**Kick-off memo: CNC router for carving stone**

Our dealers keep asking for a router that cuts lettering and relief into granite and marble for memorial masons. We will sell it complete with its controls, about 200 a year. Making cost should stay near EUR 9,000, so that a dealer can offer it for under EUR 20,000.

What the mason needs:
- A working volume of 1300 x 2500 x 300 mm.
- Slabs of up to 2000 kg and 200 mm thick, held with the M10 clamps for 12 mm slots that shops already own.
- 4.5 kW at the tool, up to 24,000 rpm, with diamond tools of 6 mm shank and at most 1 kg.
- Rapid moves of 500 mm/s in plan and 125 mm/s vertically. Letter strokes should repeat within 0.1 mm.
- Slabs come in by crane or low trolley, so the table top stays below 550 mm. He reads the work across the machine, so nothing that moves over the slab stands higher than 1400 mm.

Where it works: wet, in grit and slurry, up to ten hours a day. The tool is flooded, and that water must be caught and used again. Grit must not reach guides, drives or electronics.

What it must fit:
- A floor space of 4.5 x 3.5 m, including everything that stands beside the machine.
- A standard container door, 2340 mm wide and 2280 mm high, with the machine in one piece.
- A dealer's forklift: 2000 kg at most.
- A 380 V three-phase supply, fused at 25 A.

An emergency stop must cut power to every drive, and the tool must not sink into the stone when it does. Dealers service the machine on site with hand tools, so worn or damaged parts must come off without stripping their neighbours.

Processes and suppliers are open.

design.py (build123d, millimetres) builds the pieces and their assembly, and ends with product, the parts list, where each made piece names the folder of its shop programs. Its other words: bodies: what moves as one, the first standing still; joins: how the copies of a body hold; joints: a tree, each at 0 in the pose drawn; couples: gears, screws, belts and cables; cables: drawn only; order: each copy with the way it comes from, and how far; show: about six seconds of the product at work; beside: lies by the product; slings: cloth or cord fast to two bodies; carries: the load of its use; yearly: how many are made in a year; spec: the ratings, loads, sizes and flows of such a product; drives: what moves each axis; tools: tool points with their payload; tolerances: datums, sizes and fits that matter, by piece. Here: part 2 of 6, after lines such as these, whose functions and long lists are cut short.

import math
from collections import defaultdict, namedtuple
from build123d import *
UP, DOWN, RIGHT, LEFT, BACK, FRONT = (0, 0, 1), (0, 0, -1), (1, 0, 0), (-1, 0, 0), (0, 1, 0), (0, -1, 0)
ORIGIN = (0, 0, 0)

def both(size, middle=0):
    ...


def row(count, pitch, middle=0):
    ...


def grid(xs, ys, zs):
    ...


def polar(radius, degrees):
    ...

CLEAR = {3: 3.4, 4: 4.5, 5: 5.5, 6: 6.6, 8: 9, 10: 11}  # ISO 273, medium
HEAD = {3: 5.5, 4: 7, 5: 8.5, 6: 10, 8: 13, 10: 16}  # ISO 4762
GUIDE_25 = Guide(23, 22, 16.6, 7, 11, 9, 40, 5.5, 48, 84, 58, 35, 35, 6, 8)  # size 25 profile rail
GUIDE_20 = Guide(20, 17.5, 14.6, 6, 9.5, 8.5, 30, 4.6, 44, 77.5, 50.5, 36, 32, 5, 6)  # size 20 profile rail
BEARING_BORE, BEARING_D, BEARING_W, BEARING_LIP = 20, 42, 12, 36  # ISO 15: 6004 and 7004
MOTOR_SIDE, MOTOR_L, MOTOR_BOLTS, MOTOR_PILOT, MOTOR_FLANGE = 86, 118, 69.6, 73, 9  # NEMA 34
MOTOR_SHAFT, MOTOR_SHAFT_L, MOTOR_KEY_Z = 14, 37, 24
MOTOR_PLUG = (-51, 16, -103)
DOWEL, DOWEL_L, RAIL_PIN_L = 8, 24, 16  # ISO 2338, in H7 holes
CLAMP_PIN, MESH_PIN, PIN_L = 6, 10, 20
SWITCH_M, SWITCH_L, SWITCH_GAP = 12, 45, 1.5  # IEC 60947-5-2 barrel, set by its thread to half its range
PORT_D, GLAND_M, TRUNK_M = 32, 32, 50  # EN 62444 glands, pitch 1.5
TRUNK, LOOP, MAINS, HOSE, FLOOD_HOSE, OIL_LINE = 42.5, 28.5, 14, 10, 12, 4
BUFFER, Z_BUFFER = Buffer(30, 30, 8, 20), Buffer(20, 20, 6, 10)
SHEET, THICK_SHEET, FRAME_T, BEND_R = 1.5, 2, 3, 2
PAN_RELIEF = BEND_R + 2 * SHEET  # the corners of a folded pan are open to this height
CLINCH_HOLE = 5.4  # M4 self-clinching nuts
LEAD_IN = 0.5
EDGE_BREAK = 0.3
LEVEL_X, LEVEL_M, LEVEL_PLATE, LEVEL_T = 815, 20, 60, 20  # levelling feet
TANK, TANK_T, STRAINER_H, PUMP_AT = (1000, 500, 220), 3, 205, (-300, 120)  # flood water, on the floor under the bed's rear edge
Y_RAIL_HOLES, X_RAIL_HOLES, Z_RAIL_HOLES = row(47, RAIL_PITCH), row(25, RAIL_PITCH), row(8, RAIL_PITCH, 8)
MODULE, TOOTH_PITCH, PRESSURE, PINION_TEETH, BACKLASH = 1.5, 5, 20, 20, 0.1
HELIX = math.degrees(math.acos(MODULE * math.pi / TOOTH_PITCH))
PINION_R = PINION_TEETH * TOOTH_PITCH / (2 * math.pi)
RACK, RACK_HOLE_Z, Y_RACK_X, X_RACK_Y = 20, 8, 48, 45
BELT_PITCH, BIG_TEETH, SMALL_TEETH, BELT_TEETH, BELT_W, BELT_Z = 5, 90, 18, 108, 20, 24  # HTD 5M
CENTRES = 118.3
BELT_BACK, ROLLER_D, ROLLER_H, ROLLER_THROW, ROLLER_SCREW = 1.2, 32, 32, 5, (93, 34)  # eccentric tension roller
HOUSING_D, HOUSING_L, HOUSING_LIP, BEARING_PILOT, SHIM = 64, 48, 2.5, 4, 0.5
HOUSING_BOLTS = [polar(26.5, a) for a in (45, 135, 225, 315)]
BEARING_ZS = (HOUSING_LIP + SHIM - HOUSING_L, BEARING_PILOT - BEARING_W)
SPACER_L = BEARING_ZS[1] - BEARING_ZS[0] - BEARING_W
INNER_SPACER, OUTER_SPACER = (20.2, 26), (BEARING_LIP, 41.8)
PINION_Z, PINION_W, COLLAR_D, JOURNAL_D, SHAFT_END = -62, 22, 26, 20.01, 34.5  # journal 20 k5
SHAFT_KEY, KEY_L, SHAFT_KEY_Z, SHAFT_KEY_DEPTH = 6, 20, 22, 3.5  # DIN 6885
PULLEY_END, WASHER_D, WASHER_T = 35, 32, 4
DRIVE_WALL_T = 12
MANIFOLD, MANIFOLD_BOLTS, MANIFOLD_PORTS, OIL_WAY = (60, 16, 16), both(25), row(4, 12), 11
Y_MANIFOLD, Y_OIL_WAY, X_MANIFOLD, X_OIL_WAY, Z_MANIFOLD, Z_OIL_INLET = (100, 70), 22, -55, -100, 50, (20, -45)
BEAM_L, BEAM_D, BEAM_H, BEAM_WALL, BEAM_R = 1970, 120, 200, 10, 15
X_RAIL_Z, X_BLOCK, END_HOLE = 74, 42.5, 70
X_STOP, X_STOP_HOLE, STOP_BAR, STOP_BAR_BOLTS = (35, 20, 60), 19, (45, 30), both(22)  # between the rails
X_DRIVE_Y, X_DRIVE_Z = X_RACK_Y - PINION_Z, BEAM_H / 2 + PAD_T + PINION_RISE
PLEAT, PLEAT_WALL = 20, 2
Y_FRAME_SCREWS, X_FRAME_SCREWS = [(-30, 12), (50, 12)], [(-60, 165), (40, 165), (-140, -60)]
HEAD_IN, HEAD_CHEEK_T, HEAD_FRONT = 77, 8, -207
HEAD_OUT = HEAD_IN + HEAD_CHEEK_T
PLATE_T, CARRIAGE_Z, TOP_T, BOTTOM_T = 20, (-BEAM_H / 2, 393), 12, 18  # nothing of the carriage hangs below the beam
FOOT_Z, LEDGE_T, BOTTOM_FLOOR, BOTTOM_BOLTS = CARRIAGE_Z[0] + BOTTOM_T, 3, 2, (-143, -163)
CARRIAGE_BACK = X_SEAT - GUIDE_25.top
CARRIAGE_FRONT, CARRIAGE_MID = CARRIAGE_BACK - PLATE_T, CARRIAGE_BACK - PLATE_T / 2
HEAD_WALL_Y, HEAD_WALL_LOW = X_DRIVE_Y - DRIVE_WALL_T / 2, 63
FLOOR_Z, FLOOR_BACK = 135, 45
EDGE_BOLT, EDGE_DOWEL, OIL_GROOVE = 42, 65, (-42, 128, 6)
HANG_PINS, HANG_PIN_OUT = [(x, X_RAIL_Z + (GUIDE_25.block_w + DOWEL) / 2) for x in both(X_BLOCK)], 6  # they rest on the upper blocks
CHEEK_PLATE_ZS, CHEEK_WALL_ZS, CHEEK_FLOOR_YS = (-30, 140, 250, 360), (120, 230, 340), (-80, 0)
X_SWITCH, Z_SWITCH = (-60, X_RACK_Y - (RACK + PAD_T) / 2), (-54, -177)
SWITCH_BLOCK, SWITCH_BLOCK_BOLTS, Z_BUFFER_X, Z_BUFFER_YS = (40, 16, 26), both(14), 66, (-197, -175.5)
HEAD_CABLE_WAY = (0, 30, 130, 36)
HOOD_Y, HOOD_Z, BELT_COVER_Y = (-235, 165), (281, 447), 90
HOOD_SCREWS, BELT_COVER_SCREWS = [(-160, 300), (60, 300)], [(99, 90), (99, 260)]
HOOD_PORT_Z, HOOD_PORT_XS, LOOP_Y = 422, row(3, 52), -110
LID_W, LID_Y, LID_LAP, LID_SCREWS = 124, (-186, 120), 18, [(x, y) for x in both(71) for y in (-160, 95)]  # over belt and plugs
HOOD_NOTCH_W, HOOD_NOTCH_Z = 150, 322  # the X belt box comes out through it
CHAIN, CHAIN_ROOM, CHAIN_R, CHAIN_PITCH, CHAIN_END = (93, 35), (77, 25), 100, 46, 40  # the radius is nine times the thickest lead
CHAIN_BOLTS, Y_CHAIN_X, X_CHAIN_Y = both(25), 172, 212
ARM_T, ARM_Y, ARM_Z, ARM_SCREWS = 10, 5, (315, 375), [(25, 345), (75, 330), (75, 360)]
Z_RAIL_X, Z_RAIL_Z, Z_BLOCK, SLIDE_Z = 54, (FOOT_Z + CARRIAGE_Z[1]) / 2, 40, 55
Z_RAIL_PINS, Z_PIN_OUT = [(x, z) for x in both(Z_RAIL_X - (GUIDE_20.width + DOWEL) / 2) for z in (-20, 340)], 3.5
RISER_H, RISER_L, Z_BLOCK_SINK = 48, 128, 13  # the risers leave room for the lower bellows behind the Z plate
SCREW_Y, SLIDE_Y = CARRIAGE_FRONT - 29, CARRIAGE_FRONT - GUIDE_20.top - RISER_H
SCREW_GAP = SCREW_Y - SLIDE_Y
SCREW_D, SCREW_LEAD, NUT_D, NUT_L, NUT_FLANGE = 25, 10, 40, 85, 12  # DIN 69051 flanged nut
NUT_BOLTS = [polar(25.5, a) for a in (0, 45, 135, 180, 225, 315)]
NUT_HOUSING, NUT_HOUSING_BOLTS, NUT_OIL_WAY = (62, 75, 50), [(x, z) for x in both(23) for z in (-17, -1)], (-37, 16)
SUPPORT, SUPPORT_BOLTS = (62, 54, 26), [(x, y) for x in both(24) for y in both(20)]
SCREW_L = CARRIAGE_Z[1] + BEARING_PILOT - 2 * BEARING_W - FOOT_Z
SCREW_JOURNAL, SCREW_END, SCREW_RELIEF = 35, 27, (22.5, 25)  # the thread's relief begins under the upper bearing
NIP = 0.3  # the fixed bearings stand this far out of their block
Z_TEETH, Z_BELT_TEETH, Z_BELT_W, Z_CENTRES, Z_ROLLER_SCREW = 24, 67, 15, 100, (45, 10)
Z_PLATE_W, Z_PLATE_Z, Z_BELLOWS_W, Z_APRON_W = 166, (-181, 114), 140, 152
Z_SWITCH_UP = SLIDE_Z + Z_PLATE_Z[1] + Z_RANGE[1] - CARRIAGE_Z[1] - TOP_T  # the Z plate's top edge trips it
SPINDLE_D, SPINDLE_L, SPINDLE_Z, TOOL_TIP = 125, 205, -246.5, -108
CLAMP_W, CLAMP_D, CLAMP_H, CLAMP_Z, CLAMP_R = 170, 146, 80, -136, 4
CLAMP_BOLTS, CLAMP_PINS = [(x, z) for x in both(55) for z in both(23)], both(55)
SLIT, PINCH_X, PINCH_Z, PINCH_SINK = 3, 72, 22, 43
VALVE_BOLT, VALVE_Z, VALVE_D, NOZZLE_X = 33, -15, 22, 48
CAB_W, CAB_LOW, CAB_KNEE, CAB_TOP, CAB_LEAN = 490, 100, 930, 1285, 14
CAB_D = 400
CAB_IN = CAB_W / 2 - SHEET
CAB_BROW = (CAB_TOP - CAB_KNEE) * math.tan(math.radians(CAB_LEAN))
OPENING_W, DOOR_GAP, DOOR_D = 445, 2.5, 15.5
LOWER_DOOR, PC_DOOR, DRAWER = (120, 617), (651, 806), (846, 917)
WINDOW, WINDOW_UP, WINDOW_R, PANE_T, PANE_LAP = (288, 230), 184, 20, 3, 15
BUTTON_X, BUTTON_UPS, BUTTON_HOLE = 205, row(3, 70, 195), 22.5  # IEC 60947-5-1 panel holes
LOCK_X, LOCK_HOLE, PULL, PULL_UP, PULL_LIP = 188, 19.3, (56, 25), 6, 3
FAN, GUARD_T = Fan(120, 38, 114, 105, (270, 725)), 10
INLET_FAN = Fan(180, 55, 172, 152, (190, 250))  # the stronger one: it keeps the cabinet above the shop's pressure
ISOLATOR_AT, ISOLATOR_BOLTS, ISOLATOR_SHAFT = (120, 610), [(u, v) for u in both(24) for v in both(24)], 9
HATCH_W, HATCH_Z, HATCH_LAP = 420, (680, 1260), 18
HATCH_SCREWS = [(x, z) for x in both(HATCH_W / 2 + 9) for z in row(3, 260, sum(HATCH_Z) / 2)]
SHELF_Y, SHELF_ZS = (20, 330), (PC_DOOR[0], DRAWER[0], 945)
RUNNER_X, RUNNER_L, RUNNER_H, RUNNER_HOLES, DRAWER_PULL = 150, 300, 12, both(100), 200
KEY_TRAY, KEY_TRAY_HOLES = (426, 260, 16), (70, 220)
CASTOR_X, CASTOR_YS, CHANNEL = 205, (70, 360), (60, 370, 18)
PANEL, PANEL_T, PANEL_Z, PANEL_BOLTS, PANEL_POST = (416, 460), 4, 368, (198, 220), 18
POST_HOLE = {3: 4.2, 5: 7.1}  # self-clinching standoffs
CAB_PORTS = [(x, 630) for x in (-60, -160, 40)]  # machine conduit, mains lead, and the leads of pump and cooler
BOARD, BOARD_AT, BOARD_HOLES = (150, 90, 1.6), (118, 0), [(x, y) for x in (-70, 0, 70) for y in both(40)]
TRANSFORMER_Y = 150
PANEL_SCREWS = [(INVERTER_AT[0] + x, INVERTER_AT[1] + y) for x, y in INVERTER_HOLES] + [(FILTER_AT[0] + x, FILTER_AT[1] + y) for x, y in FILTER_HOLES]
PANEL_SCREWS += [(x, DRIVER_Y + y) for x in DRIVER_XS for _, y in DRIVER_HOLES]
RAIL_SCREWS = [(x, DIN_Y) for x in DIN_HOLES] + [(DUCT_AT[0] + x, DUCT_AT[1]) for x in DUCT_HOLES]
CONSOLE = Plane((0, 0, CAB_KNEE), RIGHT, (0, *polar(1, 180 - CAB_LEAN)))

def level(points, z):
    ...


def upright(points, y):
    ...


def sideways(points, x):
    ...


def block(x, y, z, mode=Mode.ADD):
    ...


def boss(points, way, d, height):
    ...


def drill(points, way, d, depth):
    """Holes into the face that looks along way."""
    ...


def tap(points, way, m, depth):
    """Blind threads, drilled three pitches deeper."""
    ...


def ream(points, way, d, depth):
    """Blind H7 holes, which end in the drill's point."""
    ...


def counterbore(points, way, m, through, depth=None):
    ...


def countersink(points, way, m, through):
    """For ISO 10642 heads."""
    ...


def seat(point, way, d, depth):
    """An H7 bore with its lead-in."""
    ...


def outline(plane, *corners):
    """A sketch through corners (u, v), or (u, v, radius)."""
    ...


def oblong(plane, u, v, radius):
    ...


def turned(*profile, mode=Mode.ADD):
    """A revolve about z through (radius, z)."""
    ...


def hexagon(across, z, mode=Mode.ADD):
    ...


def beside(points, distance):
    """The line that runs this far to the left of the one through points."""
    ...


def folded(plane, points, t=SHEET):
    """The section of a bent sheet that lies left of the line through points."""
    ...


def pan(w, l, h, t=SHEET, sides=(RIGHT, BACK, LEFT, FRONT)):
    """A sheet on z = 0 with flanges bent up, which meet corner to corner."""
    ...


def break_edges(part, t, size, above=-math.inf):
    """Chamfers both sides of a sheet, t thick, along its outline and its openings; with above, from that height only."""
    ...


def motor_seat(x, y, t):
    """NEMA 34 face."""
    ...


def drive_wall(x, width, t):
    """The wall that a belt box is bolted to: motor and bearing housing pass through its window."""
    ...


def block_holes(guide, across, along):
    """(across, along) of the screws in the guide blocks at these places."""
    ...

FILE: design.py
def make_bearing_housing():
    with BuildPart() as part:
        boss([ORIGIN], DOWN, HOUSING_D, HOUSING_L)
        chamfer(part.edges().filter_by(GeomType.CIRCLE), LEAD_IN)
        drill([ORIGIN], UP, BEARING_LIP, HOUSING_L)
        seat(ORIGIN, UP, BEARING_D, HOUSING_L - HOUSING_LIP)
        tap(level(HOUSING_BOLTS, 0), UP, 5, 12)
    return part.part


def pinion_section():
    """Involute teeth across the axis, at the pinion's outer end."""
    angle = math.atan(math.tan(math.radians(PRESSURE)) / math.cos(math.radians(HELIX)))
    base, root, tip = PINION_R * math.cos(angle), PINION_R - 1.25 * MODULE, PINION_R + MODULE

    def half(r):
        roll = math.acos(min(base / r, 1))
        return math.degrees((TOOTH_PITCH / 2 - BACKLASH) / (2 * PINION_R) + math.tan(angle) - angle - math.tan(roll) + roll)

    radii = [base + (tip - base) * share**2 for share in (0, 0.25, 0.5, 0.75, 1)]
    with BuildSketch(Plane.XY.offset(PINION_Z - PINION_W / 2)) as sketch:
        with BuildLine():
            for k in range(PINION_TEETH):
                a, b = 360 * k / PINION_TEETH, 360 * (k + 1) / PINION_TEETH
                for side in (-1, 1):
                    Line(polar(root, a + side * half(root)), polar(base, a + side * half(base)))
                    Spline(*[polar(r, a + side * half(r)) for r in radii])
                ThreePointArc(polar(tip, a - half(tip)), polar(tip, a), polar(tip, a + half(tip)))
                ThreePointArc(polar(root, a + half(root)), polar(root, (a + b) / 2), polar(root, b - half(root)))
        make_face()
    return sketch.sketch.face()


PINION_TWIST = math.degrees(PINION_W * math.tan(math.radians(HELIX)) / PINION_R)


def make_pinion_shaft():
    r, inner = JOURNAL_D / 2, PINION_Z + PINION_W / 2
    with BuildPart() as part:
        add(Solid.extrude_linear_with_rotation(pinion_section(), (0, 0, PINION_Z - PINION_W / 2), (0, 0, PINION_W), PINION_TWIST))
        turned((0, inner), (COLLAR_D / 2, inner), (COLLAR_D / 2, BEARING_ZS[0]), (r, BEARING_ZS[0]), (r, SHAFT_END - LEAD_IN), (r - LEAD_IN, SHAFT_END), (0, SHAFT_END))
        keyway(BEARING_BORE / 2 - SHAFT_KEY_DEPTH, SHAFT_KEY_Z, SHAFT_KEY)
        tap([(0, 0, SHAFT_END)], UP, 6, 14)
    return part.part


def keyway(floor, z, width, mode=Mode.SUBTRACT):
    """DIN 6885 form A, toward +x."""
    with BuildSketch(Plane((floor, 0, z), UP, RIGHT)) as sketch:
        SlotOverall(KEY_L, width)
    extrude(sketch.sketch, amount=width, mode=mode)


def ring(bore, d, length):
    with BuildPart() as part:
        turned((bore / 2, 0), (d / 2, 0), (d / 2, length), (bore / 2, length))
    return part.part


def make_inner_spacer():
    return ring(*INNER_SPACER, SPACER_L)


def make_outer_spacer():
    return ring(*OUTER_SPACER, SPACER_L)


def make_end_washer():
    return ring(CLEAR[6], WASHER_D, WASHER_T)


# ================================================================ Carriage
def make_carriage_plate():
    with BuildPart() as part:
        block(both(HEAD_IN), both(PLATE_T / 2), CARRIAGE_Z)
        counterbore([(x, -PLATE_T / 2, z) for z, x in block_holes(GUIDE_25, both(X_RAIL_Z), both(X_BLOCK))], FRONT, 6, PLATE_T)
        drill(grid(both(Z_RAIL_X), -PLATE_T / 2, [Z_RAIL_Z + z for z in Z_RAIL_HOLES]), FRONT, 5, PLATE_T)
        drill(upright(Z_RAIL_PINS + HANG_PINS, -PLATE_T / 2), FRONT, DOWEL, PLATE_T)
        counterbore(grid(STOP_BAR_BOLTS, -PLATE_T / 2, 0), FRONT, 8, PLATE_T)
        with BuildSketch(Plane.XZ.offset(-PLATE_T / 2)):  # the oil lines to the lower blocks pass here
            with Locations((0, sum(OIL_GROOVE[:2]) / 2)):
                SlotOverall(OIL_GROOVE[1] - OIL_GROOVE[0], OIL_WAY, rotation=90)
        extrude(amount=OIL_GROOVE[2], mode=Mode.SUBTRACT)
        tap(grid(both(EDGE_BOLT), 0, CARRIAGE_Z[1]), UP, 6, 15)
        ream(grid(both(EDGE_DOWEL), 0, CARRIAGE_Z[1]), UP, DOWEL, DOWEL_L - TOP_T + 2)
        for way in (LEFT, RIGHT):
            tap(grid(way[0] * HEAD_IN, 0, CHEEK_PLATE_ZS), way, 5, 10)
    return part.part


def make_stop_bar():
    """Across the carriage plate's back: its ends meet the X buffers."""
    depth, h = STOP_BAR
    with BuildPart() as part:
        block(both(HEAD_IN), (0, depth), both(h / 2))
        tap(grid(STOP_BAR_BOLTS, 0, 0), FRONT, 8, 21)
    return part.part


def make_head_wall():
    top = CARRIAGE_Z[1] - X_DRIVE_Z
    with BuildPart() as part:
        drive_wall((HEAD_WALL_LOW - X_DRIVE_Z, top), 2 * HEAD_IN, DRIVE_WALL_T)
        tap(grid(top, both(EDGE_BOLT), -DRIVE_WALL_T / 2), RIGHT, 6, 15)
        for way in (FRONT, BACK):
            tap(grid([z - X_DRIVE_Z for z in CHEEK_WALL_ZS], way[1] * HEAD_IN, -DRIVE_WALL_T / 2), way, 5, 10)
    return part.part


def make_head_floor():
    with BuildPart() as part:
        block(both(HEAD_IN), (CARRIAGE_BACK, FLOOR_BACK), (0, TOP_T))
        extrude(oblong(Plane.XY, both(28), both(19, X_RACK_Y), 10), amount=TOP_T, mode=Mode.SUBTRACT)  # room for the pinion
        drill([(*X_SWITCH, TOP_T)], UP, SWITCH_M, TOP_T)
        drill([(0, X_OIL_WAY, TOP_T)], UP, OIL_WAY + 5, TOP_T)
        drill(grid(MANIFOLD_BOLTS, X_MANIFOLD, TOP_T), UP, 4, TOP_T)
        for way in (LEFT, RIGHT):
            tap(grid(way[0] * HEAD_IN, CHEEK_FLOOR_YS, TOP_T / 2), way, 5, 10)
    return part.part


def make_top_plate():
    x, y, w, l = HEAD_CABLE_WAY
    with BuildPart() as part:
        block(both(HEAD_IN), (HEAD_FRONT, X_DRIVE_Y), (0, TOP_T))
        drill([(0, SCREW_Y, TOP_T)], UP, BEARING_LIP, TOP_T)
        seat((0, SCREW_Y, 0), DOWN, BEARING_D, BEARING_PILOT)  # it centres and clamps the fixed bearings
        drill(grid(both(EDGE_DOWEL), CARRIAGE_MID, TOP_T), UP, DOWEL, TOP_T)
        drill([(-Z_ROLLER_SCREW[1], SCREW_Y + Z_ROLLER_SCREW[0], TOP_T)], UP, 6, TOP_T)
        drill(grid(both(Z_BUFFER_X), Z_BUFFER_YS[0], TOP_T), UP, Z_BUFFER.thread, TOP_T)
        drill([(u, SCREW_Y + v, TOP_T) for u, v in SUPPORT_BOLTS], UP, CLEAR[5], TOP_T)
        motor_seat(0, SCREW_Y + Z_CENTRES, TOP_T)
        drill(grid(both(EDGE_BOLT), (CARRIAGE_MID, HEAD_WALL_Y), TOP_T), UP, CLEAR[6], TOP_T)
        drill([(Z_SWITCH[0] + u, Z_SWITCH[1], TOP_T) for u in SWITCH_BLOCK_BOLTS], UP, 5, TOP_T)
        extrude(oblong(Plane.XY, both(w / 2, x), both(l / 2, y), 10), amount=TOP_T, mode=Mode.SUBTRACT)
    return part.part


LEDGE_Y = HEAD_FRONT + PLEAT + 0.5 - SCREW_Y


def make_bottom_plate():
    """Between the cheeks. Its bearing seat is blind, and the lower bellows stands on its ledge."""
    with BuildPart() as part:
        block(both(HEAD_IN), (HEAD_FRONT - SCREW_Y, CARRIAGE_FRONT - SCREW_Y), (0, BOTTOM_T))
        block(both(HEAD_IN), (HEAD_FRONT - SCREW_Y, LEDGE_Y), (LEDGE_T, BOTTOM_T), Mode.SUBTRACT)
        seat((0, 0, BOTTOM_T), UP, BEARING_D, BOTTOM_T - BOTTOM_FLOOR)
        drill(grid(both(Z_BUFFER_X), Z_BUFFER_YS[1] - SCREW_Y, BOTTOM_T), UP, Z_BUFFER.thread, BOTTOM_T)
        for way in (LEFT, RIGHT):
            tap(grid(way[0] * HEAD_IN, [y - SCREW_Y for y in BOTTOM_BOLTS], BOTTOM_T / 2), way, 6, 14)
    return part.part


CHEEK_SCREWS = [(CARRIAGE_MID, z) for z in CHEEK_PLATE_ZS] + [(HEAD_WALL_Y, z) for z in CHEEK_WALL_ZS] + [(y, FLOOR_Z + TOP_T / 2) for y in CHEEK_FLOOR_YS]
BOTTOM_SCREWS = [(y, FOOT_Z - BOTTOM_T / 2) for y in BOTTOM_BOLTS]


def head_cheek(edge):
    (low, top), behind = CARRIAGE_Z, BEAM_D / 2 + 5
    corners = [(HEAD_FRONT, low), (CARRIAGE_BACK, low), (CARRIAGE_BACK, FLOOR_Z, 4), (behind, FLOOR_Z, 4), (behind, HEAD_WALL_LOW)]
    with BuildPart() as part:
        extrude(outline(Plane.YZ, *corners, (X_DRIVE_Y, HEAD_WALL_LOW), (X_DRIVE_Y, top), (HEAD_FRONT, top)), amount=HEAD_CHEEK_T)
        break_edges(part, HEAD_CHEEK_T, edge)
        countersink(sideways(CHEEK_SCREWS, HEAD_CHEEK_T), RIGHT, 5, HEAD_CHEEK_T)
        countersink(sideways(BOTTOM_SCREWS, HEAD_CHEEK_T), RIGHT, 6, HEAD_CHEEK_T)
        drill(sideways(HOOD_SCREWS + BELT_COVER_SCREWS + X_FRAME_SCREWS, HEAD_CHEEK_T), RIGHT, 4, HEAD_CHEEK_T)
    return part.part


def make_right_head_cheek(edge=EDGE_BREAK):
    with BuildPart() as part:
        add(head_cheek(edge))
        drill(sideways(ARM_SCREWS, HEAD_CHEEK_T), RIGHT, 5, HEAD_CHEEK_T)
    return part.part


def make_left_head_cheek(edge=EDGE_BREAK):
    with BuildPart() as part:
        mirror(head_cheek(edge), about=Plane.YZ)
    return part.part


def make_switch_block():
    w, l, h = SWITCH_BLOCK
    with BuildPart() as part:
        block(both(w / 2), both(l / 2), (0, h))
        drill([(0, l / 2, Z_SWITCH_UP)], BACK, SWITCH_M, l)
        drill(grid(SWITCH_BLOCK_BOLTS, 0, h), UP, CLEAR[5], h)
    return part.part


def make_bearing_block():
    w, l, h = SUPPORT
    with BuildPart() as part:
        block(both(w / 2), both(l / 2), (-h, 0))
        drill([ORIGIN], UP, BEARING_LIP, h)
        seat(ORIGIN, UP, BEARING_D, 2 * BEARING_W - BEARING_PILOT - NIP)
        tap(level(SUPPORT_BOLTS, 0), UP, 5, 10)
    return part.part


def make_hood(edge=EDGE_BREAK):
    """Built lying on its roof."""
    w, l, port = 2 * (HEAD_OUT + SHEET), HOOD_Y[1] - HOOD_Y[0], HOOD_Z[1] - HOOD_PORT_Z
    middle = sum(HOOD_Y) / 2
    with BuildPart() as part:
        pan(w, l, HOOD_Z[1] - HOOD_Z[0])
        drill(grid(HOOD_PORT_XS, l / 2, port), BACK, GLAND_M + 0.5, SHEET)
        drill([(-w / 2, LOOP_Y - middle, port)], LEFT, GLAND_M + 0.5, SHEET)
        drill([(-w / 2, y - middle, HOOD_Z[1] - z) for y, z in ARM_SCREWS], LEFT, CLEAR[5], SHEET)
        extrude(oblong(Plane.XY, both(LID_W / 2), [y - middle for y in LID_Y], 8), amount=SHEET, mode=Mode.SUBTRACT)
        drill([(x, y - middle, 0) for x, y in LID_SCREWS], DOWN, CLINCH_HOLE, SHEET)
        block(both(HOOD_NOTCH_W / 2), (l / 2 - SHEET, l / 2), (HOOD_Z[1] - HOOD_NOTCH_Z, HOOD_Z[1] - HOOD_Z[0]), Mode.SUBTRACT)
        drill([(w / 2, y - middle, HOOD_Z[1] - z) for y, z in HOOD_SCREWS], RIGHT, CLEAR[4], w)
        break_edges(part, SHEET, edge, above=PAN_RELIEF)
    return part.part


def make_hood_lid(edge=EDGE_BREAK):
    with BuildPart() as part:
        extrude(oblong(Plane.XY, both(LID_W / 2 + LID_LAP), (LID_Y[0] - LID_LAP, LID_Y[1] + LID_LAP), 8), amount=SHEET)
        drill(level(LID_SCREWS, SHEET), UP, CLEAR[4], SHEET)
        break_edges(part, SHEET, edge)
    return part.part


BELT_COVER_Z = (HEAD_WALL_LOW - 3, HOOD_Z[0] - 1)


def make_belt_cover(edge=EDGE_BREAK):
    """Built lying on its back."""
    w = 2 * (HEAD_OUT + SHEET)
    with BuildPart() as tongue:
        block(both(HOOD_NOTCH_W / 2 - 1), (0, HOOD_NOTCH_Z - 1 - sum(BELT_COVER_Z) / 2), (0, SHEET))
        break_edges(tongue, SHEET, edge)
    with BuildPart() as part:
        pan(w, BELT_COVER_Z[1] - BELT_COVER_Z[0], HOOD_Y[1] - BELT_COVER_Y, sides=(LEFT, RIGHT, FRONT))
        add(tongue.part)
        drill([(w / 2, z - sum(BELT_COVER_Z) / 2, HOOD_Y[1] - y) for y, z in BELT_COVER_SCREWS], RIGHT, CLEAR[4], w)
        break_edges(part, SHEET, edge, above=PAN_RELIEF)
    return part.part


# ================================================================ Slide
Z_BLOCK_HOLES = block_holes(GUIDE_20, both(Z_RAIL_X), both(Z_BLOCK))


def make_z_plate():
    with BuildPart() as part:
        block(both(Z_PLATE_W / 2), (-PLATE_T, 0), Z_PLATE_Z)
        counterbore(upright(Z_BLOCK_HOLES, -PLATE_T), FRONT, 5, PLATE_T, Z_BLOCK_SINK)
        counterbore(upright(NUT_HOUSING_BOLTS, -PLATE_T), FRONT, 6, PLATE_T)
        counterbore([(x, 0, CLAMP_Z + z) for x, z in CLAMP_BOLTS], BACK, 8, PLATE_T)
        drill(grid(CLAMP_PINS, 0, CLAMP_Z), BACK, CLAMP_PIN, PLATE_T)
        tap(grid(MANIFOLD_BOLTS, 0, Z_MANIFOLD), BACK, 4, 11)
        drill(upright([Z_OIL_INLET], 0), BACK, OIL_LINE + 0.5, PLATE_T)
    return part.part


def make_riser():
    with BuildPart() as part:
        block(both(RISER_L / 2), both(GUIDE_20.block_w / 2), (0, RISER_H))
        drill([(x, y, RISER_H) for y, x in block_holes(GUIDE_20, [0], both(Z_BLOCK))], UP, CLEAR[5], RISER_H)
    return part.part


def make_nut_housing():
    w, l, h = NUT_HOUSING
    with BuildPart() as part:
        block(both(w / 2), (-SCREW_GAP, l - SCREW_GAP), both(h / 2))
        seat((0, 0, h / 2), UP, NUT_D, h)
        drill([(0, NUT_OIL_WAY[0], h / 2)], UP, NUT_OIL_WAY[1], h)
        tap(level(NUT_BOLTS, h / 2), UP, 6, 15)
        tap(upright(NUT_HOUSING_BOLTS, -SCREW_GAP), FRONT, 6, 14)
    return part.part


def make_spindle_clamp():
    with BuildPart() as part:
        extrude(oblong(Plane.XY, both(CLAMP_W / 2), both(CLAMP_D / 2), CLAMP_R), amount=CLAMP_H / 2, both=True)
        seat((0, 0, CLAMP_H / 2), UP, SPINDLE_D, CLAMP_H)
        block((0, CLAMP_W), both(SLIT / 2), both(CLAMP_H), Mode.SUBTRACT)
        counterbore(grid(PINCH_X, -CLAMP_D / 2, both(PINCH_Z)), FRONT, 8, CLAMP_D / 2, PINCH_SINK)
        tap(grid(PINCH_X, SLIT / 2, both(PINCH_Z)), FRONT, 8, 21)
        tap(upright(CLAMP_BOLTS, CLAMP_D / 2), BACK, 8, 17)
        ream(grid(CLAMP_PINS, CLAMP_D / 2, 0), BACK, CLAMP_PIN, PIN_L / 2 + 2)
        tap(grid(both(VALVE_BOLT), -CLAMP_D / 2, VALVE_Z), FRONT, 5, 10)
    return part.part


# ================================================================ Cabinet
def make_cabinet_front(edge=EDGE_BREAK):
    with BuildPart() as part:
        extrude(folded(Plane.YZ, [(CAB_D, CAB_TOP), (CAB_BROW, CAB_TOP), (0, CAB_KNEE), (0, CAB_LOW)]), amount=CAB_IN, both=True)
        for opening in (LOWER_DOOR, PC_DOOR, DRAWER):
            extrude(oblong(Plane.XZ, both(OPENING_W / 2), opening, 2), amount=-SHEET, mode=Mode.SUBTRACT)
        extrude(oblong(CONSOLE, both(WINDOW[0] / 2), both(WINDOW[1] / 2, WINDOW_UP), WINDOW_R), amount=2 * SHEET, both=True, mode=Mode.SUBTRACT)
        with BuildSketch(CONSOLE):
            with Locations(*grid(BUTTON_X, BUTTON_UPS, 0)):
                Circle(BUTTON_HOLE / 2)
        extrude(amount=2 * SHEET, both=True, mode=Mode.SUBTRACT)
        break_edges(part, SHEET, edge)
    return part.part


def make_cabinet_back():
    with BuildPart() as part:
        extrude(folded(Plane.YZ, [(SHEET, CAB_LOW), (CAB_D, CAB_LOW), (CAB_D, CAB_TOP - SHEET)]), amount=CAB_IN, both=True)
        extrude(oblong(Plane.XZ.offset(-CAB_D), both(HATCH_W / 2), HATCH_Z, 8), amount=SHEET, mode=Mode.SUBTRACT)
        drill(upright(HATCH_SCREWS, CAB_D), BACK, CLINCH_HOLE, SHEET)
        for port, m in zip(CAB_PORTS, (TRUNK_M, GLAND_M, GLAND_M)):
            drill(upright([port], CAB_D), BACK, m + 0.5, SHEET)
        drill(grid(both(PANEL_BOLTS[0]), CAB_D, both(PANEL_BOLTS[1], PANEL_Z)), BACK, POST_HOLE[5], SHEET)
        drill(grid(both(CASTOR_X), CASTOR_YS, CAB_LOW), DOWN, CLEAR[10], SHEET)
        drill([(0, TRANSFORMER_Y, CAB_LOW)], DOWN, CLEAR[8], SHEET)
    return part.part


def cabinet_side():
    bend = BEND_R + SHEET
    extrude(outline(Plane.YZ, (0, CAB_LOW), (CAB_D, CAB_LOW, bend), (CAB_D, CAB_TOP), (CAB_BROW, CAB_TOP, bend), (0, CAB_KNEE)), amount=SHEET)


def fan_screws(fan, middle=(0, 0)):
    return [(u, v) for u in both(fan.bolts / 2, middle[0]) for v in both(fan.bolts / 2, middle[1])]


def fan_hole(fan):
    drill([(SHEET, *fan.at)], RIGHT, fan.bore, SHEET)
    drill(sideways(fan_screws(fan, fan.at), SHEET), RIGHT, CLEAR[4], SHEET)


def make_cabinet_left_side(edge=EDGE_BREAK):
    with BuildPart() as part:
        cabinet_side()
        fan_hole(INLET_FAN)
        drill([(SHEET, *ISOLATOR_AT)], RIGHT, ISOLATOR_SHAFT + 4, SHEET)
        drill([(SHEET, ISOLATOR_AT[0] + u, ISOLATOR_AT[1] + v) for u, v in ISOLATOR_BOLTS], RIGHT, CLEAR[4], SHEET)
        break_edges(part, SHEET, edge)
    return part.part


def make_cabinet_right_side(edge=EDGE_BREAK):
    with BuildPart() as part:
        cabinet_side()
        fan_hole(FAN)
        break_edges(part, SHEET, edge)
    return part.part


def make_shelf():
    with BuildPart() as part:
        pan(2 * CAB_IN, SHELF_Y[1] - SHELF_Y[0], 20)
        notch = both(32, sum(SHELF_Y) / 2 - ISOLATOR_AT[0])  # room for the isolator's top under the lowest shelf
        block((-CAB_IN - 1, 2 * SHEET - CAB_IN), notch, (SHELF_ZS[0] - ISOLATOR_AT[1] - 32, 21), Mode.SUBTRACT)
        drill(grid(both(RUNNER_X), RUNNER_HOLES, SHEET), UP, CLEAR[4], SHEET)
    return part.part


def make_castor_channel():
    w, l, h = CHANNEL
    with BuildPart() as part:
        extrude(folded(Plane.XZ, [(-w / 2, h), (-w / 2, 0), (w / 2, 0), (w / 2, h)], THICK_SHEET), amount=l / 2, both=True)
        drill(grid(0, [y - CAB_D / 2 for y in CASTOR_YS], 0), DOWN, CLEAR[10], THICK_SHEET)
    return part.part


def make_lock_keeper():
    with BuildPart() as part:
        extrude(folded(Plane.XY, [(-34, 0), (0, 0), (0, 25)], THICK_SHEET), amount=45, both=True)
    return part.part


def door(opening):
    pan(OPENING_W - 2 * DOOR_GAP, opening[1] - opening[0] - 2 * DOOR_GAP, DOOR_D)


def make_lower_door():
    with BuildPart() as part:
        door(LOWER_DOOR)
        drill([(LOCK_X, 0, 0)], DOWN, LOCK_HOLE, SHEET)
    return part.part


def make_computer_door():
    with BuildPart() as part:
        door(PC_DOOR)
        drill([(LOCK_X, 0, 0)], DOWN, LOCK_HOLE, SHEET)
    return part.part


def make_drawer_front():
    with BuildPart() as part:
        door(DRAWER)
        extrude(oblong(Plane.XY, both(PULL[0] / 2), both(PULL[1] / 2, -PULL_UP), 2), amount=SHEET, mode=Mode.SUBTRACT)
    return part.part


def make_keyboard_tray():
    with BuildPart() as part:
        pan(*KEY_TRAY)
        drill(grid(both(RUNNER_X), [y - SHEET - KEY_TRAY[1] / 2 for y in KEY_TRAY_HOLES], 0), DOWN, CLEAR[4], SHEET)
    return part.part


def make_hatch(edge=EDGE_BREAK):
    middle = sum(HATCH_Z) / 2
    with BuildPart() as part:
        extrude(oblong(Plane.XZ, both(HATCH_W / 2 + HATCH_LAP), both(HATCH_Z[1] - middle + HATCH_LAP), 6), amount=-SHEET)
        drill([(x, 0, z - middle) for x, z in HATCH_SCREWS], FRONT, CLEAR[4], SHEET)
        break_edges(part, SHEET, edge)
    return part.part


def make_window_pane():
    with BuildPart() as part:
        extrude(oblong(Plane.XY, both(WINDOW[0] / 2 + PANE_LAP), both(WINDOW[1] / 2 + PANE_LAP), 6), amount=PANE_T)
    return part.part


def make_mounting_plate():
    with BuildPart() as part:
        extrude(oblong(Plane.XY, both(PANEL[0] / 2), both(PANEL[1] / 2), 4), amount=-PANEL_T)
        drill(grid(both(PANEL_BOLTS[0]), both(PANEL_BOLTS[1]), 0), UP, CLEAR[5], PANEL_T)
        drill(level(PANEL_SCREWS + RAIL_SCREWS, 0), UP, 4, PANEL_T)
        drill([(BOARD_AT[0] + x, BOARD_AT[1] + y, 0) for x, y in BOARD_HOLES], UP, POST_HOLE[3], PANEL_T)
    return part.part


def make_interface_board():
    with BuildPart() as part:
        block(both(BOARD[0] / 2), both(BOARD[1] / 2), (0, BOARD[2]))
        drill(level(BOARD_HOLES, 0), DOWN, 3.2, BOARD[2])
    return part.part


# ================================================================ Bought: fasteners
def shank(m, length):
    tip = min(0.12 * m, 0.6)
    return [(0, -length), (m / 2 - tip, -length), (m / 2, tip - length)]


def make_cap_screw(m, length):
    r = HEAD[m] / 2
    with BuildPart() as part:
        turned(*shank(m, length), (m / 2, 0), (r, 0), (r, 0.9 * m), (0.9 * r, m), (0, m))
        hexagon({3: 2.5, 4: 3, 5: 4, 6: 5, 8: 6, 10: 8}[m], (0.45 * m, m), Mode.SUBTRACT)
    return part.part


def make_button_screw(m, length):
    r, h = 0.95 * m, 0.55 * m
    with BuildPart() as part:
        turned(*shank(m, length), (m / 2, 0), (r, 0), (r, 0.15 * h), (0.9 * r, 0.4 * h), (0.7 * r, 0.75 * h), (0.41 * r, h), (0, h))
        hexagon(0.625 * m, (0.4 * h, h), Mode.SUBTRACT)
    return part.part


def make_flush_screw(m, length):
    with BuildPart() as part:
        turned(*shank(m, length), (m / 2, -0.62 * m), (1.12 * m, 0), (0, 0))
        hexagon({4: 2.5, 5: 3, 6: 4, 8: 5}[m], (-0.44 * m, 0), Mode.SUBTRACT)
    return part.part


def make_set_screw(m, length):
    with BuildPart() as part:
        turned(*shank(m, length), (m / 2, 0), (0, 0))
        hexagon(m / 2, (-0.4 * m, 0), Mode.SUBTRACT)
    return part.part


def make_nut(m, across, height):
    r, corner = across / 2, across / math.sqrt(3) + 0.1
    with BuildPart() as part:
        hexagon(across, (0, height))
        turned((m / 2, 0), (r - 0.1, 0), (corner, 1.2), (corner, height - 1.2), (r - 0.1, height), (m / 2, height), mode=Mode.INTERSECT)
    return part.part


def make_clinch_nut():
    with BuildPart() as part:
        turned((2, -0.9), (2.7, -0.9), (2.7, 0), (3.95, 0), (3.95, 2), (2, 2))
    return part.part


def make_dowel(d, length):
    with BuildPart() as part:
        boss([ORIGIN], UP, d + 0.01, length)  # m6
        chamfer(part.edges().filter_by(GeomType.CIRCLE), 0.1 * d)
    return part.part


def make_key(width):
    with BuildPart() as part:
        keyway(0, 0, width, Mode.ADD)
    return part.part


def make_buffer(size):
    with BuildPart() as part:
        turned(*shank(size.thread, size.stud), (size.thread / 2, 0), (size.d / 2, 0), (size.d / 2, size.height, 1), (0, size.height))
    return part.part


def make_plug(d, wall, holes=()):
    """It snaps into a hole of diameter d; its flange lies on z = 0."""
    with BuildPart() as part:
        turned((0, 3), (d / 2 + 4, 3, 2), (d / 2 + 4, 0), (d / 2, 0), (d / 2, -wall), (d / 2 + 0.6, -wall), (d / 2 - 1, -wall - 4), (0, -wall - 4))
        for x, y, bore in holes:
            drill([(x, y, 3)], UP, bore + 0.2, wall + 7)
        if not holes:
            drill([(0, 0, -wall - 4)], DOWN, d - 4, wall + 5)
    return part.part


def make_gland(m, holes):
    """It grips what enters its dome; a conduit ends there."""
    with BuildPart() as part:
        turned((0, -11), (m / 2, -11), (m / 2, 22), (m / 2 + 2, 22), (m / 2 + 2, 29, 3), (0, 29))
        for z in ((0, 6), (11, 22)):
            hexagon(m + 4, z)
        for x, y, bore in holes:
            drill([(x, y, 29)], UP, bore + 0.2, 23)
        drill([(0, 0, -11)], DOWN, m - 6, 17)
    return part.part


def make_earth_stud():
    with BuildPart() as part:
        turned((0, 0), (3.75, 0), (3.75, 0.8), (3, 0.8), (3, 9.5), (2.5, 10), (0, 10))
    return part.part


def make_levelling_foot():
    with BuildPart() as part:
        turned((0, 0), (40, 0), (40, 4), (20, 8), (LEVEL_M / 2, 8), (LEVEL_M / 2, 69), (LEVEL_M / 2 - 1, 70), (0, 70))
        hexagon(30, (8, 17))
    return part.part


# ================================================================ Bought: guides and drives
def rail_section(guide, play):
    w, waist, h = guide.width / 2 + play, guide.waist / 2 + play, guide.height
    half = [(w, 0), (w, 0.45 * h), (waist, 0.58 * h), (waist, 0.68 * h), (w, 0.8 * h), (w, 0.95 * h + play), (w - 0.05 * h, h + play)]
    return outline(Plane.XZ, *half, *[(-x, z) for x, z in half[::-1]])


def make_rail(guide, length, holes):
    with BuildPart() as part:
        extrude(rail_section(guide, 0), amount=length / 2, both=True)
        with Locations(*grid(0, holes, guide.height)):
            CounterBoreHole(guide.hole / 2, guide.sink_d / 2, guide.sink, guide.height)
    return part.part


def make_guide_block(guide, port, way):
    """With a push-in oil fitting on one end cap."""
    with BuildPart() as part:
        block(both(guide.block_w / 2), both(guide.steel_l / 2), (guide.gap, guide.top))
        block(both(guide.block_w / 2 - 0.7), both(guide.block_l / 2), (guide.gap, guide.top - 1.5))  # end caps with their seals
        extrude(rail_section(guide, 0.05), amount=guide.block_l, both=True, mode=Mode.SUBTRACT)
        drill(level(block_holes(guide, [0], [0]), guide.top), UP, guide.thread, guide.deep)
        boss([port], way, 7, 8)
    return part.part


# Oil fittings: on Y at the end, on X at the upper side, on Z toward the slide
Y_OIL_PORT = ((0, GUIDE_25.block_l / 2, GUIDE_25.top - 7), BACK)
X_OIL_PORT = ((GUIDE_25.block_w / 2 - 0.7, (GUIDE_25.block_l + GUIDE_25.steel_l) / 4, GUIDE_25.top - 10), RIGHT)
Z_OIL_PORT = ((0, (GUIDE_20.block_l + GUIDE_20.steel_l) / 4, GUIDE_20.top - 1.5), UP)


def make_rack(length, holes):
    """Teeth up; x = 0 lies against the shoulder."""
    slope, flank = math.tan(math.radians(HELIX)), math.tan(math.radians(PRESSURE)) / math.cos(math.radians(HELIX))
    tip, root = TOOTH_PITCH / 4 + MODULE * flank, TOOTH_PITCH / 4 - 1.25 * MODULE * flank
    gap = [(-tip, RACK), (-root, RACK - 2.25 * MODULE), (root, RACK - 2.25 * MODULE), (tip, RACK)]
    teeth = [(y + u, z) for y in row(length // TOOTH_PITCH + 5, TOOTH_PITCH, -slope * RACK / 2) for u, z in gap]
    with BuildPart() as part:
        extrude(outline(Plane.YZ, *teeth, (teeth[-1][0], 0), (teeth[0][0], 0)), amount=RACK * math.hypot(1, slope), dir=Vector(1, slope, 0).normalized())
        for end in both(length / 2 + RACK):
            block(both(2 * RACK), both(RACK, end), both(2 * RACK), Mode.SUBTRACT)
        counterbore(grid(RACK, holes, RACK_HOLE_Z), RIGHT, 6, RACK)
    return part.part


def make_inner_ring():
    return ring(BEARING_BORE, 27, BEARING_W)


def make_outer_ring():
    r, lip = BEARING_D / 2, BEARING_LIP / 2
    with BuildPart() as part:
        turned((13.55, 0.3), (lip, 0.3), (lip, 0), (r, 0), (r, BEARING_W), (lip, BEARING_W), (lip, BEARING_W - 0.3), (13.55, BEARING_W - 0.3))
    return part.part


def make_motor_stator():
    with BuildPart() as part:
        block(both(MOTOR_SIDE / 2), both(MOTOR_SIDE / 2), (-MOTOR_L, 0))
        chamfer(part.edges().filter_by(Axis.Z), 4)
        with BuildSketch(Plane.XY.offset(-MOTOR_FLANGE)):  # the corners are open for the screws
            with GridLocations(MOTOR_SIDE, MOTOR_SIDE, 2, 2):
                RectangleRounded(31, 31, 7)
        extrude(amount=-MOTOR_L, mode=Mode.SUBTRACT)
        boss([ORIGIN], UP, MOTOR_PILOT - 0.03, 2)  # h7
        drill(grid(both(MOTOR_BOLTS / 2), both(MOTOR_BOLTS / 2), 0), UP, 6.5, MOTOR_FLANGE)
        block(both(8, MOTOR_PLUG[0]), both(MOTOR_PLUG[1]), both(12, MOTOR_PLUG[2]))  # keyed angle plug
        turned((0, 2), (7.05, 2), (7.05, -14), (26, -14), (26, -100), (7.05, -100), (7.05, -MOTOR_L), (0, -MOTOR_L), mode=Mode.SUBTRACT)
    return part.part

def make_motor_rotor():
    r = MOTOR_SHAFT / 2
    with BuildPart() as part:
        turned((0, MOTOR_SHAFT_L), (r - LEAD_IN, MOTOR_SHAFT_L), (r, MOTOR_SHAFT_L - LEAD_IN), (r, -14.1), (25.7, -14.1), (25.7, -99.9), (r, -99.9), (r, -116), (0, -116))
        keyway(r - 3, MOTOR_KEY_Z, 5)
    return part.part


def make_braked_rotor():
    with BuildPart() as part:
        add(make_motor_rotor())
        turned((0, -110), (6, -110), (6, -122), (30, -122), (30, -128), (0, -128))  # rear shaft and friction disc
    return part.part


def make_brake():
    with BuildPart() as part:
        turned((32, 0), (42, 0), (42, -34), (40, -36), (10, -36), (10, -10.2), (32, -10.2))
        block((-50, -40), both(8), (-30, -18))
    return part.part


def belt_way(wheels):
    """Clockwise round wheels (x, y, radius; negative on the belt's back): at each, the belt's outward direction as it comes and leaves, and the run to the next."""
    runs = []
    for (x, y, r), (u, v, s) in zip(wheels, wheels[1:] + wheels[:1]):
        apart = math.hypot(u - x, v - y)
        runs.append((math.atan2(v - y, u - x) + math.acos((r - s) / apart), math.sqrt(apart**2 - (r - s) ** 2)))
    turns = [math.copysign((math.copysign(1, r) * (runs[k - 1][0] - runs[k][0])) % math.tau, r) for k, (_, _, r) in enumerate(wheels)]
    return [(wheel, leaves + turn, leaves, run) for wheel, turn, (leaves, run) in zip(wheels, turns, runs)]


def belt_wheels(teeth, centres, screw, swing):
    """Motor pulley, driven pulley, and the tension roller turned so far about its screw."""
    driven, motor = (n * BELT_PITCH / math.tau for n in teeth)
    x, y = polar(ROLLER_THROW, swing)
    return [(centres, 0, motor), (0, 0, driven), (screw[0] + x, screw[1] + y, -ROLLER_D / 2 - BELT_BACK)]


def roller_swing(teeth, centres, screw, count):
    """The angle at which the roller draws a belt of so many teeth taut."""
    def spare(swing):
        return count * BELT_PITCH - sum(r * (comes - leaves) + run for (_, _, r), comes, leaves, run in belt_way(belt_wheels(teeth, centres, screw, swing)))

    return min((k / 10 for k in range(-900, 600)), key=lambda swing: abs(spare(swing)))


def belt_point(way, s, h):
    """The point s along a belt from where it meets its first wheel, and h outside its pitch line."""
    for (x, y, r), comes, leaves, run in way + way:
        wrap = r * (comes - leaves)
        if s <= wrap + run:
            a, on = comes - min(s, wrap) / r, max(s - wrap, 0)
            return x + (r + h) * math.cos(a) + on * math.sin(a), y + (r + h) * math.sin(a) - on * math.cos(a)
        s -= wrap + run


XY_BELT, Z_BELT = ((BIG_TEETH, SMALL_TEETH), CENTRES, ROLLER_SCREW, BELT_TEETH), ((Z_TEETH, Z_TEETH), Z_CENTRES, Z_ROLLER_SCREW, Z_BELT_TEETH)


def make_belt(teeth, centres, screw, count, width):
    """HTD 5M. A tooth lies at the far side of the motor's pulley."""
    way = belt_way(belt_wheels(teeth, centres, screw, roller_swing(teeth, centres, screw, count)))
    first = way[0][0][2] * (way[0][1] % math.tau)
    tooth = [(-1.5, -0.57), (-0.9, -2.5), (0.9, -2.5), (1.5, -0.57)]
    inside = [belt_point(way, first + k * BELT_PITCH + u, h) for k in range(count) for u, h in tooth]
    arcs = [[Vector(x, y) + Vector(polar(r + BELT_BACK, math.degrees(a))) for a in (comes, (comes + leaves) / 2, leaves)] for (x, y, r), comes, leaves, _ in way]
    with BuildPart() as part:
        with BuildSketch():
            with BuildLine():
                for before, arc in zip(arcs[-1:] + arcs, arcs):
                    Line(before[2], arc[0])
                    ThreePointArc(*arc)
            make_face()
        extrude(amount=width / 2, both=True)
        extrude(outline(Plane.XY, *inside), amount=width, both=True, mode=Mode.SUBTRACT)
    return part.part


def make_tension_roller():
    """A key in its socket swings it about its screw, into the belt."""
    with BuildPart() as part:
        boss([(ROLLER_THROW, 0, 0)], UP, ROLLER_D - 8, ROLLER_H)
        boss([(ROLLER_THROW, 0, 2)], UP, ROLLER_D, ROLLER_H - 4)
        counterbore([(0, 0, ROLLER_H)], UP, 6, ROLLER_H, 6)
        with BuildSketch(Plane.XY.offset(ROLLER_H)):
            with Locations((2 * ROLLER_THROW + 1, 0)):
                RegularPolygon(2.5, 6, major_radius=False)
        extrude(amount=-6, mode=Mode.SUBTRACT)
    return part.part


def pulley_teeth(count, z, phase=0):
    r = count * BELT_PITCH / (2 * math.pi) - 0.57
    groove = [(-1.7, r), (-1.2, r - 2.2), (1.2, r - 2.2), (1.7, r)]
    corners = [polar(radius, 360 * (k + phase) / count + math.degrees(u / r)) for k in range(count) for u, radius in groove]
    extrude(outline(Plane.XY.offset(z[0]), *corners), amount=z[1] - z[0])


def keyed_bore(d, key, depth):
    drill([(0, 0, 50)], UP, d + 0.03, 50)
    block((0, d / 2 + depth), both(key / 2 + 0.01), (0, 50), Mode.SUBTRACT)


def make_big_pulley():
    with BuildPart() as part:
        pulley_teeth(BIG_TEETH, both(11, BELT_Z), 0.5 + PINION_TWIST / 2 * BIG_TEETH / 360)
        for way in (UP, DOWN):
            drill([(0, 0, BELT_Z + 11 * way[2])], way, 124, 8)
        turned((0, BEARING_PILOT), (14.5, BEARING_PILOT), (14.5, 12), (18, 12), (18, PULLEY_END), (0, PULLEY_END))
        drill([(*polar(41, 60 * k), PULLEY_END) for k in range(6)], UP, 26, 22)
        keyed_bore(BEARING_BORE, SHAFT_KEY, 2.8)
    return part.part


def make_small_pulley():
    with BuildPart() as part:
        pulley_teeth(SMALL_TEETH, both(11, BELT_Z))
        for way in (UP, DOWN):
            boss([(0, 0, BELT_Z + 11 * way[2])], way, 33, 1.5)
        keyed_bore(MOTOR_SHAFT, 5, 2.3)
        drill([(0, 20, BELT_Z)], BACK, 4, 20)
    return part.part


def make_z_pulley():
    with BuildPart() as part:
        boss([ORIGIN], UP, 28, 8)
        pulley_teeth(Z_TEETH, (9.5, 26.5))
        boss(grid(0, 0, (8, 26.5)), UP, 43, 1.5)
        keyed_bore(MOTOR_SHAFT, 5, 2.3)
        drill([(0, 20, 4)], BACK, 4, 20)
    return part.part


def make_ball_screw():
    r, j, end, step = SCREW_D / 2, BEARING_BORE / 2, MOTOR_SHAFT / 2, SCREW_L + SCREW_JOURNAL
    lower = [(0, -15), (j - LEAD_IN, -15), (j, -14.5), (j, -13.3), (9.5, -13.3), (9.5, -BEARING_W), (j, -BEARING_W), (j, 0), (r, 0)]
    low, high = (SCREW_L + z for z in SCREW_RELIEF)
    upper = [(r, SCREW_L), (j, SCREW_L), (j, low), (j - 0.75, low), (j - 0.75, high), (j, high), (j, step), (end, step), (end, step + SCREW_END - LEAD_IN), (end - LEAD_IN, step + SCREW_END), (0, step + SCREW_END)]
    with BuildPart() as part:
        turned(*lower, *upper)
        keyway(end - 3, step + SCREW_END / 2, 5)
    return part.part


def make_ball_nut():
    with BuildPart() as part:
        boss([ORIGIN], UP, 62, NUT_FLANGE)
        block(both(40), both(24), (0, NUT_FLANGE), Mode.INTERSECT)
        boss([ORIGIN], DOWN, NUT_D - 0.02, NUT_L - NUT_FLANGE)  # g6
        drill([(0, 0, NUT_FLANGE)], UP, SCREW_D + 0.2, NUT_L)
        drill(level(NUT_BOLTS, NUT_FLANGE), UP, CLEAR[6], NUT_FLANGE)
    return part.part


def make_bearing_nut():
    with BuildPart() as part:
        turned((10, 0), (13, 0), (16, 2), (16, 10), (10, 10))
        with Locations((0, 0, 5)):
            with PolarLocations(16, 4):
                Box(4, 4, 10, mode=Mode.SUBTRACT)
    return part.part


def make_circlip():
    with BuildPart() as part:
        boss([(0, -0.6, 0)], UP, 23.4, 1.2)
        boss(grid(both(3), 11, 0), UP, 4.6, 1.2)
        drill([ORIGIN], DOWN, 19, 1.2)
        drill(grid(both(3), 11.3, 0), DOWN, 2, 1.2)
        block(both(0.8), (0, 15), (0, 1.2), Mode.SUBTRACT)
    return part.part


def make_bellows(line, length, folds):
    step = (length - 2) / (2 * folds)
    wires = []
    for k in range(2 * folds + 1):
        inset = (PLEAT - PLEAT_WALL) * (k % 2)
        wires.append(Wire.make_polygon(level(beside(line, inset) + beside(line, inset + PLEAT_WALL)[::-1], 1 - length / 2 + k * step)))
    with BuildPart() as part:
        add(Solid.make_loft(wires, ruled=True), clean=False)
        for z in (-length / 2, length / 2 - 1):
            extrude(outline(Plane.XY.offset(z), *line, *beside(line, PLEAT)[::-1]), amount=1, clean=False)
    return part.part


def make_chain_end():
    floor = (CHAIN[1] - CHAIN_ROOM[1]) / 2
    with BuildPart() as part:
        block((-CHAIN_END, 0), both(CHAIN[0] / 2), (0, CHAIN[1]))
        block((-CHAIN_END, 0), both(CHAIN_ROOM[0] / 2), (floor, CHAIN[1]), Mode.SUBTRACT)
        countersink(grid(-CHAIN_END / 2, CHAIN_BOLTS, floor), UP, 5, floor)
    return part.part


def make_home_switch():
    with BuildPart() as part:
        turned((0, 0), (5.5, 0), (6, 0.5), (6, SWITCH_L), (4, SWITCH_L), (4, SWITCH_L + 5), (0, SWITCH_L + 5))
    return part.part


# ================================================================ Bought: spindle and water
WATER_PORT, PLUG_TOP = 54, SPINDLE_L + 36


def make_spindle_housing():
    r, top = SPINDLE_D / 2, SPINDLE_L
    outside = [(20.2, -30), (37, -30), (39, -28), (39, -22), (46, -22), (48, -20), (48, 0), (r - 1, 0), (r, 1), (r, top - 1), (r - 1, top), (0, top)]
    inside = [(0, 184), (16, 184), (16, 156), (48, 156), (48, 14), (34, 14), (34, -22), (28, -22), (28, -23), (20.2, -23)]
    with BuildPart() as part:
        turned(*outside, *inside)
        turned((50, 20), (58, 20), (58, 180), (50, 180), mode=Mode.SUBTRACT)  # water jacket
        turned((0, top), (16, top), (16, top + 4), (12, top + 4), (12, top + 12), (14, top + 12), (14, PLUG_TOP), (0, PLUG_TOP))  # keyed plug
        boss(grid(both(WATER_PORT), 0, top), UP, HOSE + 6, 20)  # push-in fittings
        drill(grid(both(WATER_PORT), 0, top + 20), UP, HOSE, 14)
        drill(grid(both(WATER_PORT), 0, top + 20), UP, 7, 50)
    return part.part


def make_spindle_stator():
    with BuildPart() as part:
        turned((28, 38), (31, 38), (31, 20), (44, 20), (44, 38), (48, 38), (48, 132), (44, 132), (44, 150), (31, 150), (31, 132), (28, 132))
    return part.part


def make_spindle_shaft():
    nose = [(0, -32), (9.4, -32), (9.4, -40), (12.5, -62), (16, -62), (16, -36), (19.97, -36)]  # ER25 cone, M32 x 1.5
    with BuildPart() as part:
        turned(*nose, (19.97, 8.05), (23, 8.05), (23, 38), (27.5, 38), (27.5, 132), (10, 132), (10, 159.95), (7.47, 159.95), (7.47, 182), (0, 182))
        for y in both(20):
            block(both(20), both(6.5, y), (-46, -38), Mode.SUBTRACT)  # spanner flats
    return part.part


def make_collet():
    with BuildPart() as part:
        turned((3, -40), (9.4, -40), (12.5, -62), (12.5, -64), (9.5, -69), (3, -69))  # the nut draws the jaws shut in the cone
        with Locations((0, 0, -58)):
            with PolarLocations(8, 6):
                Box(12, 0.6, 24, mode=Mode.SUBTRACT)
    return part.part


def make_collet_nut():
    with BuildPart() as part:
        turned((16, -49), (21, -49), (21, -66), (18, -69), (9.5, -69), (12.5, -64), (16, -64))
        with Locations((0, 0, -63)):
            with PolarLocations(21, 6):
                Box(5, 5, 14, mode=Mode.SUBTRACT)
    return part.part


def make_carving_bit():
    with BuildPart() as part:
        turned((0, -42), (3, -42), (3, TOOL_TIP + 12), (0.3, TOOL_TIP), (0, TOOL_TIP))
    return part.part


def push_in(point, way, hose):
    """A push-in fitting for a hose of this outside diameter."""
    boss([point], way, hose + 6, 20)
    drill([Vector(point) + 20 * Vector(way)], way, hose, 14)


def make_flood_valve():
    with BuildPart() as part:
        block(both(NOZZLE_X + 10), (-VALVE_D, 0), both(12))
        push_in((0, -VALVE_D / 2, 12), UP, FLOOD_HOSE)
        boss(grid(both(NOZZLE_X), -VALVE_D, 0), FRONT, 8, 5)
        for x in both(NOZZLE_X):
            block(both(2, x), (-VALVE_D - 13, -VALVE_D - 5), both(11))  # taps
        drill(grid(both(VALVE_BOLT), 0, 0), BACK, CLEAR[5], VALVE_D)
        drill(grid(both(NOZZLE_X), -VALVE_D / 2, -12), DOWN, 10, 8)
    return part.part


def make_flood_nozzle():
    """Jointed hose: it hangs down, then curves toward +x."""
    point, link = Vector(ORIGIN), 14
    with BuildPart() as part:
        boss([ORIGIN], UP, 10, 7)
        boss([ORIGIN], DOWN, 16, 5)
        for k, lean in enumerate((0, 0, 0, 0, 0, 8, 16, 24, 32, 40, 48, 52, 52, 52)):
            way = Vector(math.sin(math.radians(lean)), 0, -math.cos(math.radians(lean)))
            with Locations(Plane(point, BACK, way).location):
                Cone(*((5, 8) if k < 13 else (6, 2)), link + 2, align=(Align.CENTER, Align.CENTER, Align.MIN))
            point += way * link
    return part.part


def make_pump():
    with BuildPart() as part:
        extrude(oblong(Plane.XY, (-30, 100), both(42), 20), amount=90)
        push_in((0, 0, 90), UP, FLOOD_HOSE)
        for z in row(5, 12, 42):
            block((-30, -27), both(20), both(2, z), Mode.SUBTRACT)  # intake screen
    return part.part


def make_water_tank():
    w, l, h = TANK
    with BuildPart() as part:
        extrude(oblong(Plane.XY, both(w / 2 - 10), both(l / 2 - 10), 20), amount=h)
        extrude(oblong(Plane.XY.offset(h), both(w / 2), both(l / 2), 30), amount=-6)
        extrude(oblong(Plane.XY.offset(TANK_T), both(w / 2 - 10 - TANK_T), both(l / 2 - 10 - TANK_T), 20 - TANK_T), amount=h, mode=Mode.SUBTRACT)
    return part.part
